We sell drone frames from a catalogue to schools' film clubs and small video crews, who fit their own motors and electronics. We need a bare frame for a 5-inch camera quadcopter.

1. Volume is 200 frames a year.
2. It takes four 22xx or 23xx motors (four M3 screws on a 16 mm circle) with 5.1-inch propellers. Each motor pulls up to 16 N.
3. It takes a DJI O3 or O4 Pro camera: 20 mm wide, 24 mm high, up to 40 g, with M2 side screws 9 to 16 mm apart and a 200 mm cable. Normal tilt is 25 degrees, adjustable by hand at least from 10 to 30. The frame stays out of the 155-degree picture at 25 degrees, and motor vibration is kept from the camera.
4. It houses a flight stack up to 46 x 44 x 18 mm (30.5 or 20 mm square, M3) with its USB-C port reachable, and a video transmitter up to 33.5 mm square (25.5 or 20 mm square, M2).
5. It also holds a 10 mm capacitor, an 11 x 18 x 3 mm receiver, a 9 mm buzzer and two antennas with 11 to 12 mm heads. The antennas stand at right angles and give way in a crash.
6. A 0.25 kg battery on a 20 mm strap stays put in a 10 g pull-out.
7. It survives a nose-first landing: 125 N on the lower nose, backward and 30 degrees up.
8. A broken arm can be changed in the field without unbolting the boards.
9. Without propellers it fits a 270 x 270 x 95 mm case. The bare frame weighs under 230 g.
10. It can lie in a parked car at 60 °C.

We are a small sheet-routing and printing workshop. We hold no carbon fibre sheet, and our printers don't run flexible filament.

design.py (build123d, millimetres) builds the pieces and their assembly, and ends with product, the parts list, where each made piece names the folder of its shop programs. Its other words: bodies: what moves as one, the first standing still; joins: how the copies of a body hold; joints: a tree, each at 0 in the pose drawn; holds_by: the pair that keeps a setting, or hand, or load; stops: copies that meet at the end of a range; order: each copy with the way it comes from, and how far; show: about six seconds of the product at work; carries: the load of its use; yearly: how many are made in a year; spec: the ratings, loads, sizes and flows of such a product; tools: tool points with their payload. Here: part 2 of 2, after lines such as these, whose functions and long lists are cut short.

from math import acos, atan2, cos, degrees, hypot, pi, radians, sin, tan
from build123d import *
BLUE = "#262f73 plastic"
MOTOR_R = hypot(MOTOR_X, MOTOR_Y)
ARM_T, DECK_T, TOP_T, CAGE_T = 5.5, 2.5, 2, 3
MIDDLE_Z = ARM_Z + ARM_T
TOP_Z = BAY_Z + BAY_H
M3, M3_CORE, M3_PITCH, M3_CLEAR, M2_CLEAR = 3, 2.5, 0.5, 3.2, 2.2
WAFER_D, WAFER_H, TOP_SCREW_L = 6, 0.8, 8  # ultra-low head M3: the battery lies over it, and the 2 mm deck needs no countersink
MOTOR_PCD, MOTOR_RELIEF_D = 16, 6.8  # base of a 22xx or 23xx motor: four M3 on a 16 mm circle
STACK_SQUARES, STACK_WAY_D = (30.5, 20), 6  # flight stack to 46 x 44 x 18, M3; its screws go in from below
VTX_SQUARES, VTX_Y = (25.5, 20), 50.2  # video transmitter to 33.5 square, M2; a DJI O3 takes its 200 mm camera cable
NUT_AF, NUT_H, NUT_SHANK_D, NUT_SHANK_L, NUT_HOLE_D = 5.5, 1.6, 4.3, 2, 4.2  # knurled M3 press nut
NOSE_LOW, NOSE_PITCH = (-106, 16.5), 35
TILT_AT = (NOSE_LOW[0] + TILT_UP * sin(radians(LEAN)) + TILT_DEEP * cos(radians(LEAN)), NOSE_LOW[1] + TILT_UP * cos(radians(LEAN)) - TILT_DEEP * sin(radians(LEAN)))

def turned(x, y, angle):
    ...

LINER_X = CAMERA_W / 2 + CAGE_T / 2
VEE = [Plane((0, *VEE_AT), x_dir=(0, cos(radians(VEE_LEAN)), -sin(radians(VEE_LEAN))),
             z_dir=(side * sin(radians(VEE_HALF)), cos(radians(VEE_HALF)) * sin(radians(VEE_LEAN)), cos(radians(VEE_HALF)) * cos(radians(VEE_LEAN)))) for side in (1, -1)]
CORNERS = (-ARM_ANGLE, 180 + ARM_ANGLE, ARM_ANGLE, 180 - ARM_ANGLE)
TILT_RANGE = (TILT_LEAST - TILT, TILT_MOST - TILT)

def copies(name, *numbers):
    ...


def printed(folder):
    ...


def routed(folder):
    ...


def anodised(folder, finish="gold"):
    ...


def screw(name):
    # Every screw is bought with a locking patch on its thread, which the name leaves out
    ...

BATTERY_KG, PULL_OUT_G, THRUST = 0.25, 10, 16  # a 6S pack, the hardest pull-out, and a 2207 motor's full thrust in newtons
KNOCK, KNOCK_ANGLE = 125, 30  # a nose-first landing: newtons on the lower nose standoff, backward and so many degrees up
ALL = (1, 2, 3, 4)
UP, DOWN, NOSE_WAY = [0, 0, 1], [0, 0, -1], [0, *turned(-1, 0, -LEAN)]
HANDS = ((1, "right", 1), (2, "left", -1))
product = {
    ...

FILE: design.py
    "pieces": {
        "Arm": routed("arm"), "Bottom plate": routed("bottom_plate"), "Middle plate": routed("middle_plate"),
        "Top plate": routed("top_plate"), "Camera plate": routed("camera_plate"),
        "Cross standoff": anodised("cross_standoff"), "Deck standoff": anodised("deck_standoff"), "Dress washer": anodised("dress_washer"),
        "Front standoff": anodised("front_standoff"), "Upper standoff": anodised("cross_standoff", "black anodised"),
        "Skid": printed("skid"), "Nose bumper": printed("nose_bumper"), "Lower bumper": printed("lower_bumper"),
        "Camera mount": printed("camera_mount"), "Capacitor holder": printed("capacitor_holder"), "Side cover": printed("side_cover"),
        "Tail mount": printed("tail_mount"), "Antenna cage": printed("antenna_cage"),
        "Antenna stalk": {"folder": "antenna_stalk", "material": "TPU", "finish": BLUE},
        "Liner": {"folder": "liner", "material": "silicone", "finish": "black rubber"},
        "Arm screw": screw("ISO7380 M3x12"), "Nose screw": screw("ISO7380 M3x12"), "Standoff screw": screw("ISO7380 M3x16"),
        "Tail screw": screw("ISO7380 M3x8"), "Cage screw": screw("ISO7380 M3x8"), "Front screw": screw("ISO7380 M3x8"), "Bumper screw": screw("ISO7380 M3x6"),
        "Top screw": {**screw("ultra-low head hexagon socket screw M3x8, head 6 x 0.8"), "material": "alloy steel", "grams": 0.6,
                      "threads": [{"male": True, "d": M3, "pitch": M3_PITCH, "from": [0, 0, 0], "to": [0, 0, -TOP_SCREW_L]}]},
        "Lock screw": screw("ISO4762 M2x6"), "Lock washer": {"bought": "ISO7089 M2"}, "Insert": {"bought": "INSERT M2x3"},
        "Press nut": {"bought": "hexagon press nut M3, knurled shank 4.3 x 2", "material": "mild steel", "finish": "zinc steel", "grams": 0.35,
                      "threads": [{"male": False, "d": M3, "pitch": M3_PITCH, "from": [0, 0, NUT_H], "to": [0, 0, -NUT_SHANK_L]}]},
    },
    "bodies": {"frame": ["Bottom plate-1"], **{f"{hand} mount": [f"{name}-{n}" for name in ("Camera mount", "Insert", "Lock washer", "Lock screw")] for n, hand, _ in HANDS}},
    "joins": [
        *[[f"Press nut-{n}", "Middle plate-1", "press"] for n in ALL],
        *[[f"Press nut-{n}", "Bottom plate-1", "press"] for n in (5, 6)],
        *[[f"Liner-{n}", "Bottom plate-1", "press"] for n in ALL],
        *[[f"Liner-{n}", "Top plate-1", "press"] for n in (5, 6)],
        *[[f"Insert-{n}", f"Camera mount-{n}", "press"] for n in (1, 2)],  # knurled and melted in with a hot tip
        *[[f"Antenna stalk-{n}", seat, "press"] for n in (1, 2) for seat in ("Tail mount-1", f"Antenna cage-{n}")],
        *[[f"Skid-{n}", f"Arm-{n}", "snap"] for n in ALL],  # a detent that lets go to a pull; in flight the heads of the builder's motor screws key the skid
    ],
    # Both mounts turn on the one tilt axis, and the builder's camera is screwed between them. Each lock screw, at 0.08 N m, clamps its plate between insert and washer.
    "joints": [{"name": f"{hand} tilt", "type": "hinge", "on": "frame", "moves": f"{hand} mount", "at": [side * LINER_X, *TILT_AT], "axis": [-1, 0, 0],
                "range": list(TILT_RANGE), "holds_by": [f"Lock washer-{n}", f"Camera plate-{n}"]} for n, hand, side in HANDS],
    "stops": [{"joint": f"{hand} tilt", "at": end, "between": [f"Camera mount-{n}", f"Camera plate-{n}"]} for n, hand, _ in HANDS for end in TILT_RANGE],
    "order": [
        {"put": ["Bottom plate-1"]},
        {"put": copies("Press nut", 5, 6) + copies("Liner", *ALL), "from": UP, "travel": 10},
        {"put": copies("Standoff screw", *ALL) + copies("Front screw", 1, 2), "from": DOWN, "travel": 25},  # they pilot the arms, the middle plate and the standoffs
        *[{"put": [f"Arm-{n}"], "from": UP, "travel": 20} for n in ALL],
        {"group": "middle deck", "steps": [{"put": ["Middle plate-1"]}, {"put": copies("Press nut", *ALL), "from": UP, "travel": 10}]},
        {"put": ["@middle deck"], "from": UP, "travel": 20},
        {"put": copies("Arm screw", *ALL) + copies("Tail screw", 1, 2), "from": DOWN, "travel": 20},
        {"put": copies("Deck standoff", *ALL, 5, 6) + copies("Front standoff", 1, 2), "from": UP, "travel": 20},
        {"put": ["Lower bumper-1"], "from": DOWN, "travel": 20},
        {"put": copies("Bumper screw", 1, 2), "from": DOWN, "travel": 15},
        *[{"group": f"{hand} cheek", "steps": [
            {"put": [f"Camera mount-{n}"]},
            *[{"put": [f"{name}-{n}"], "from": [side, 0, 0], "travel": 10} for name in ("Insert", "Camera plate", "Lock washer", "Lock screw")]]} for n, hand, side in HANDS],
        {"group": "nose", "steps": [{"put": ["Nose bumper-1"]}, {"put": copies("Cross standoff", 1, 2), "from": [-v for v in NOSE_WAY], "travel": 20}]},
        *[{"group": f"nose screw {n}", "steps": [{"put": [f"Nose screw-{n}"]}, {"put": [f"Dress washer-{n}"], "from": [-side, 0, 0], "travel": 15}]}
          for n, side in zip(ALL, (1, 1, -1, -1))],
        {"group": "cage", "steps": [
            {"put": ["Capacitor holder-1"]},
            {"put": ["Cross standoff-3"], "from": [1, 0, 0], "travel": 25},
            {"put": ["@right cheek"], "from": [1, 0, 0], "travel": 20},
            {"put": copies("Cage screw", 1, 3), "from": [1, 0, 0], "travel": 15},
            {"put": ["Upper standoff-1"], "from": [-1, 0, 0], "travel": 10},
            {"put": ["@left cheek"], "from": [-1, 0, 0], "travel": 20},
            {"put": copies("Cage screw", 2, 4), "from": [-1, 0, 0], "travel": 15},
            {"put": ["@nose"], "from": NOSE_WAY, "travel": 30},
            *[{"put": [f"@nose screw {n}"], "from": [side, 0, 0], "travel": 20} for n, side in zip(ALL, (1, 1, -1, -1))]]},
        {"put": ["@cage"], "from": UP, "travel": 50},
        {"put": copies("Side cover", 1, 2) + ["Tail mount-1"], "from": UP, "travel": 30},
        {"group": "top deck", "steps": [{"put": ["Top plate-1"]}, {"put": copies("Liner", 5, 6), "from": DOWN, "travel": 10}]},
        {"put": ["@top deck"], "from": UP, "travel": 30},
        {"put": copies("Top screw", *range(1, 9)), "from": UP, "travel": 15},
        *[{"put": [f"{name}-{n}"], "from": list(plane.z_dir), "travel": 20} for n, plane in enumerate(VEE, 1) for name in ("Antenna stalk", "Antenna cage")],
        *[{"put": [f"Skid-{n}"], "from": [*turned(1, 0, a), 0], "travel": 40} for n, a in enumerate(CORNERS, 1)],
    ],
    "show": [{"move": {"right tilt": angle, "left tilt": angle}, "seconds": 2} for angle in (*TILT_RANGE, 0)],
    # The kit has no drives, boards or cables: the builder adds four motors, the flight stack, the video unit and a 6S battery.
    "tools": [{"on": "Top plate-1", "at": [0, 0, TOP_Z + TOP_T], "payload_kg": BATTERY_KG}],
    "carries": [{"on": ["Top plate-1"], "newtons": round(BATTERY_KG * 9.81 * PULL_OUT_G)}],
    "spec": {
        "grams": 195,
        "loads": [{"on": f"Arm-{n}", "newtons": THRUST, "way": UP, "at": [*turned(MOTOR_R, 0, a), MIDDLE_Z]} for n, a in enumerate(CORNERS, 1)]
                 + [{"on": "Cross standoff-1", "newtons": KNOCK, "way": [0, *turned(1, 0, KNOCK_ANGLE)], "at": [0, *NOSE_LOW]}],
        "mates": [["Arm-1", f"PCD {MOTOR_PCD}"], *[["Middle plate-1", f"holes {side}"] for side in (*STACK_SQUARES, VTX_SQUARES[0])]],
    },
}
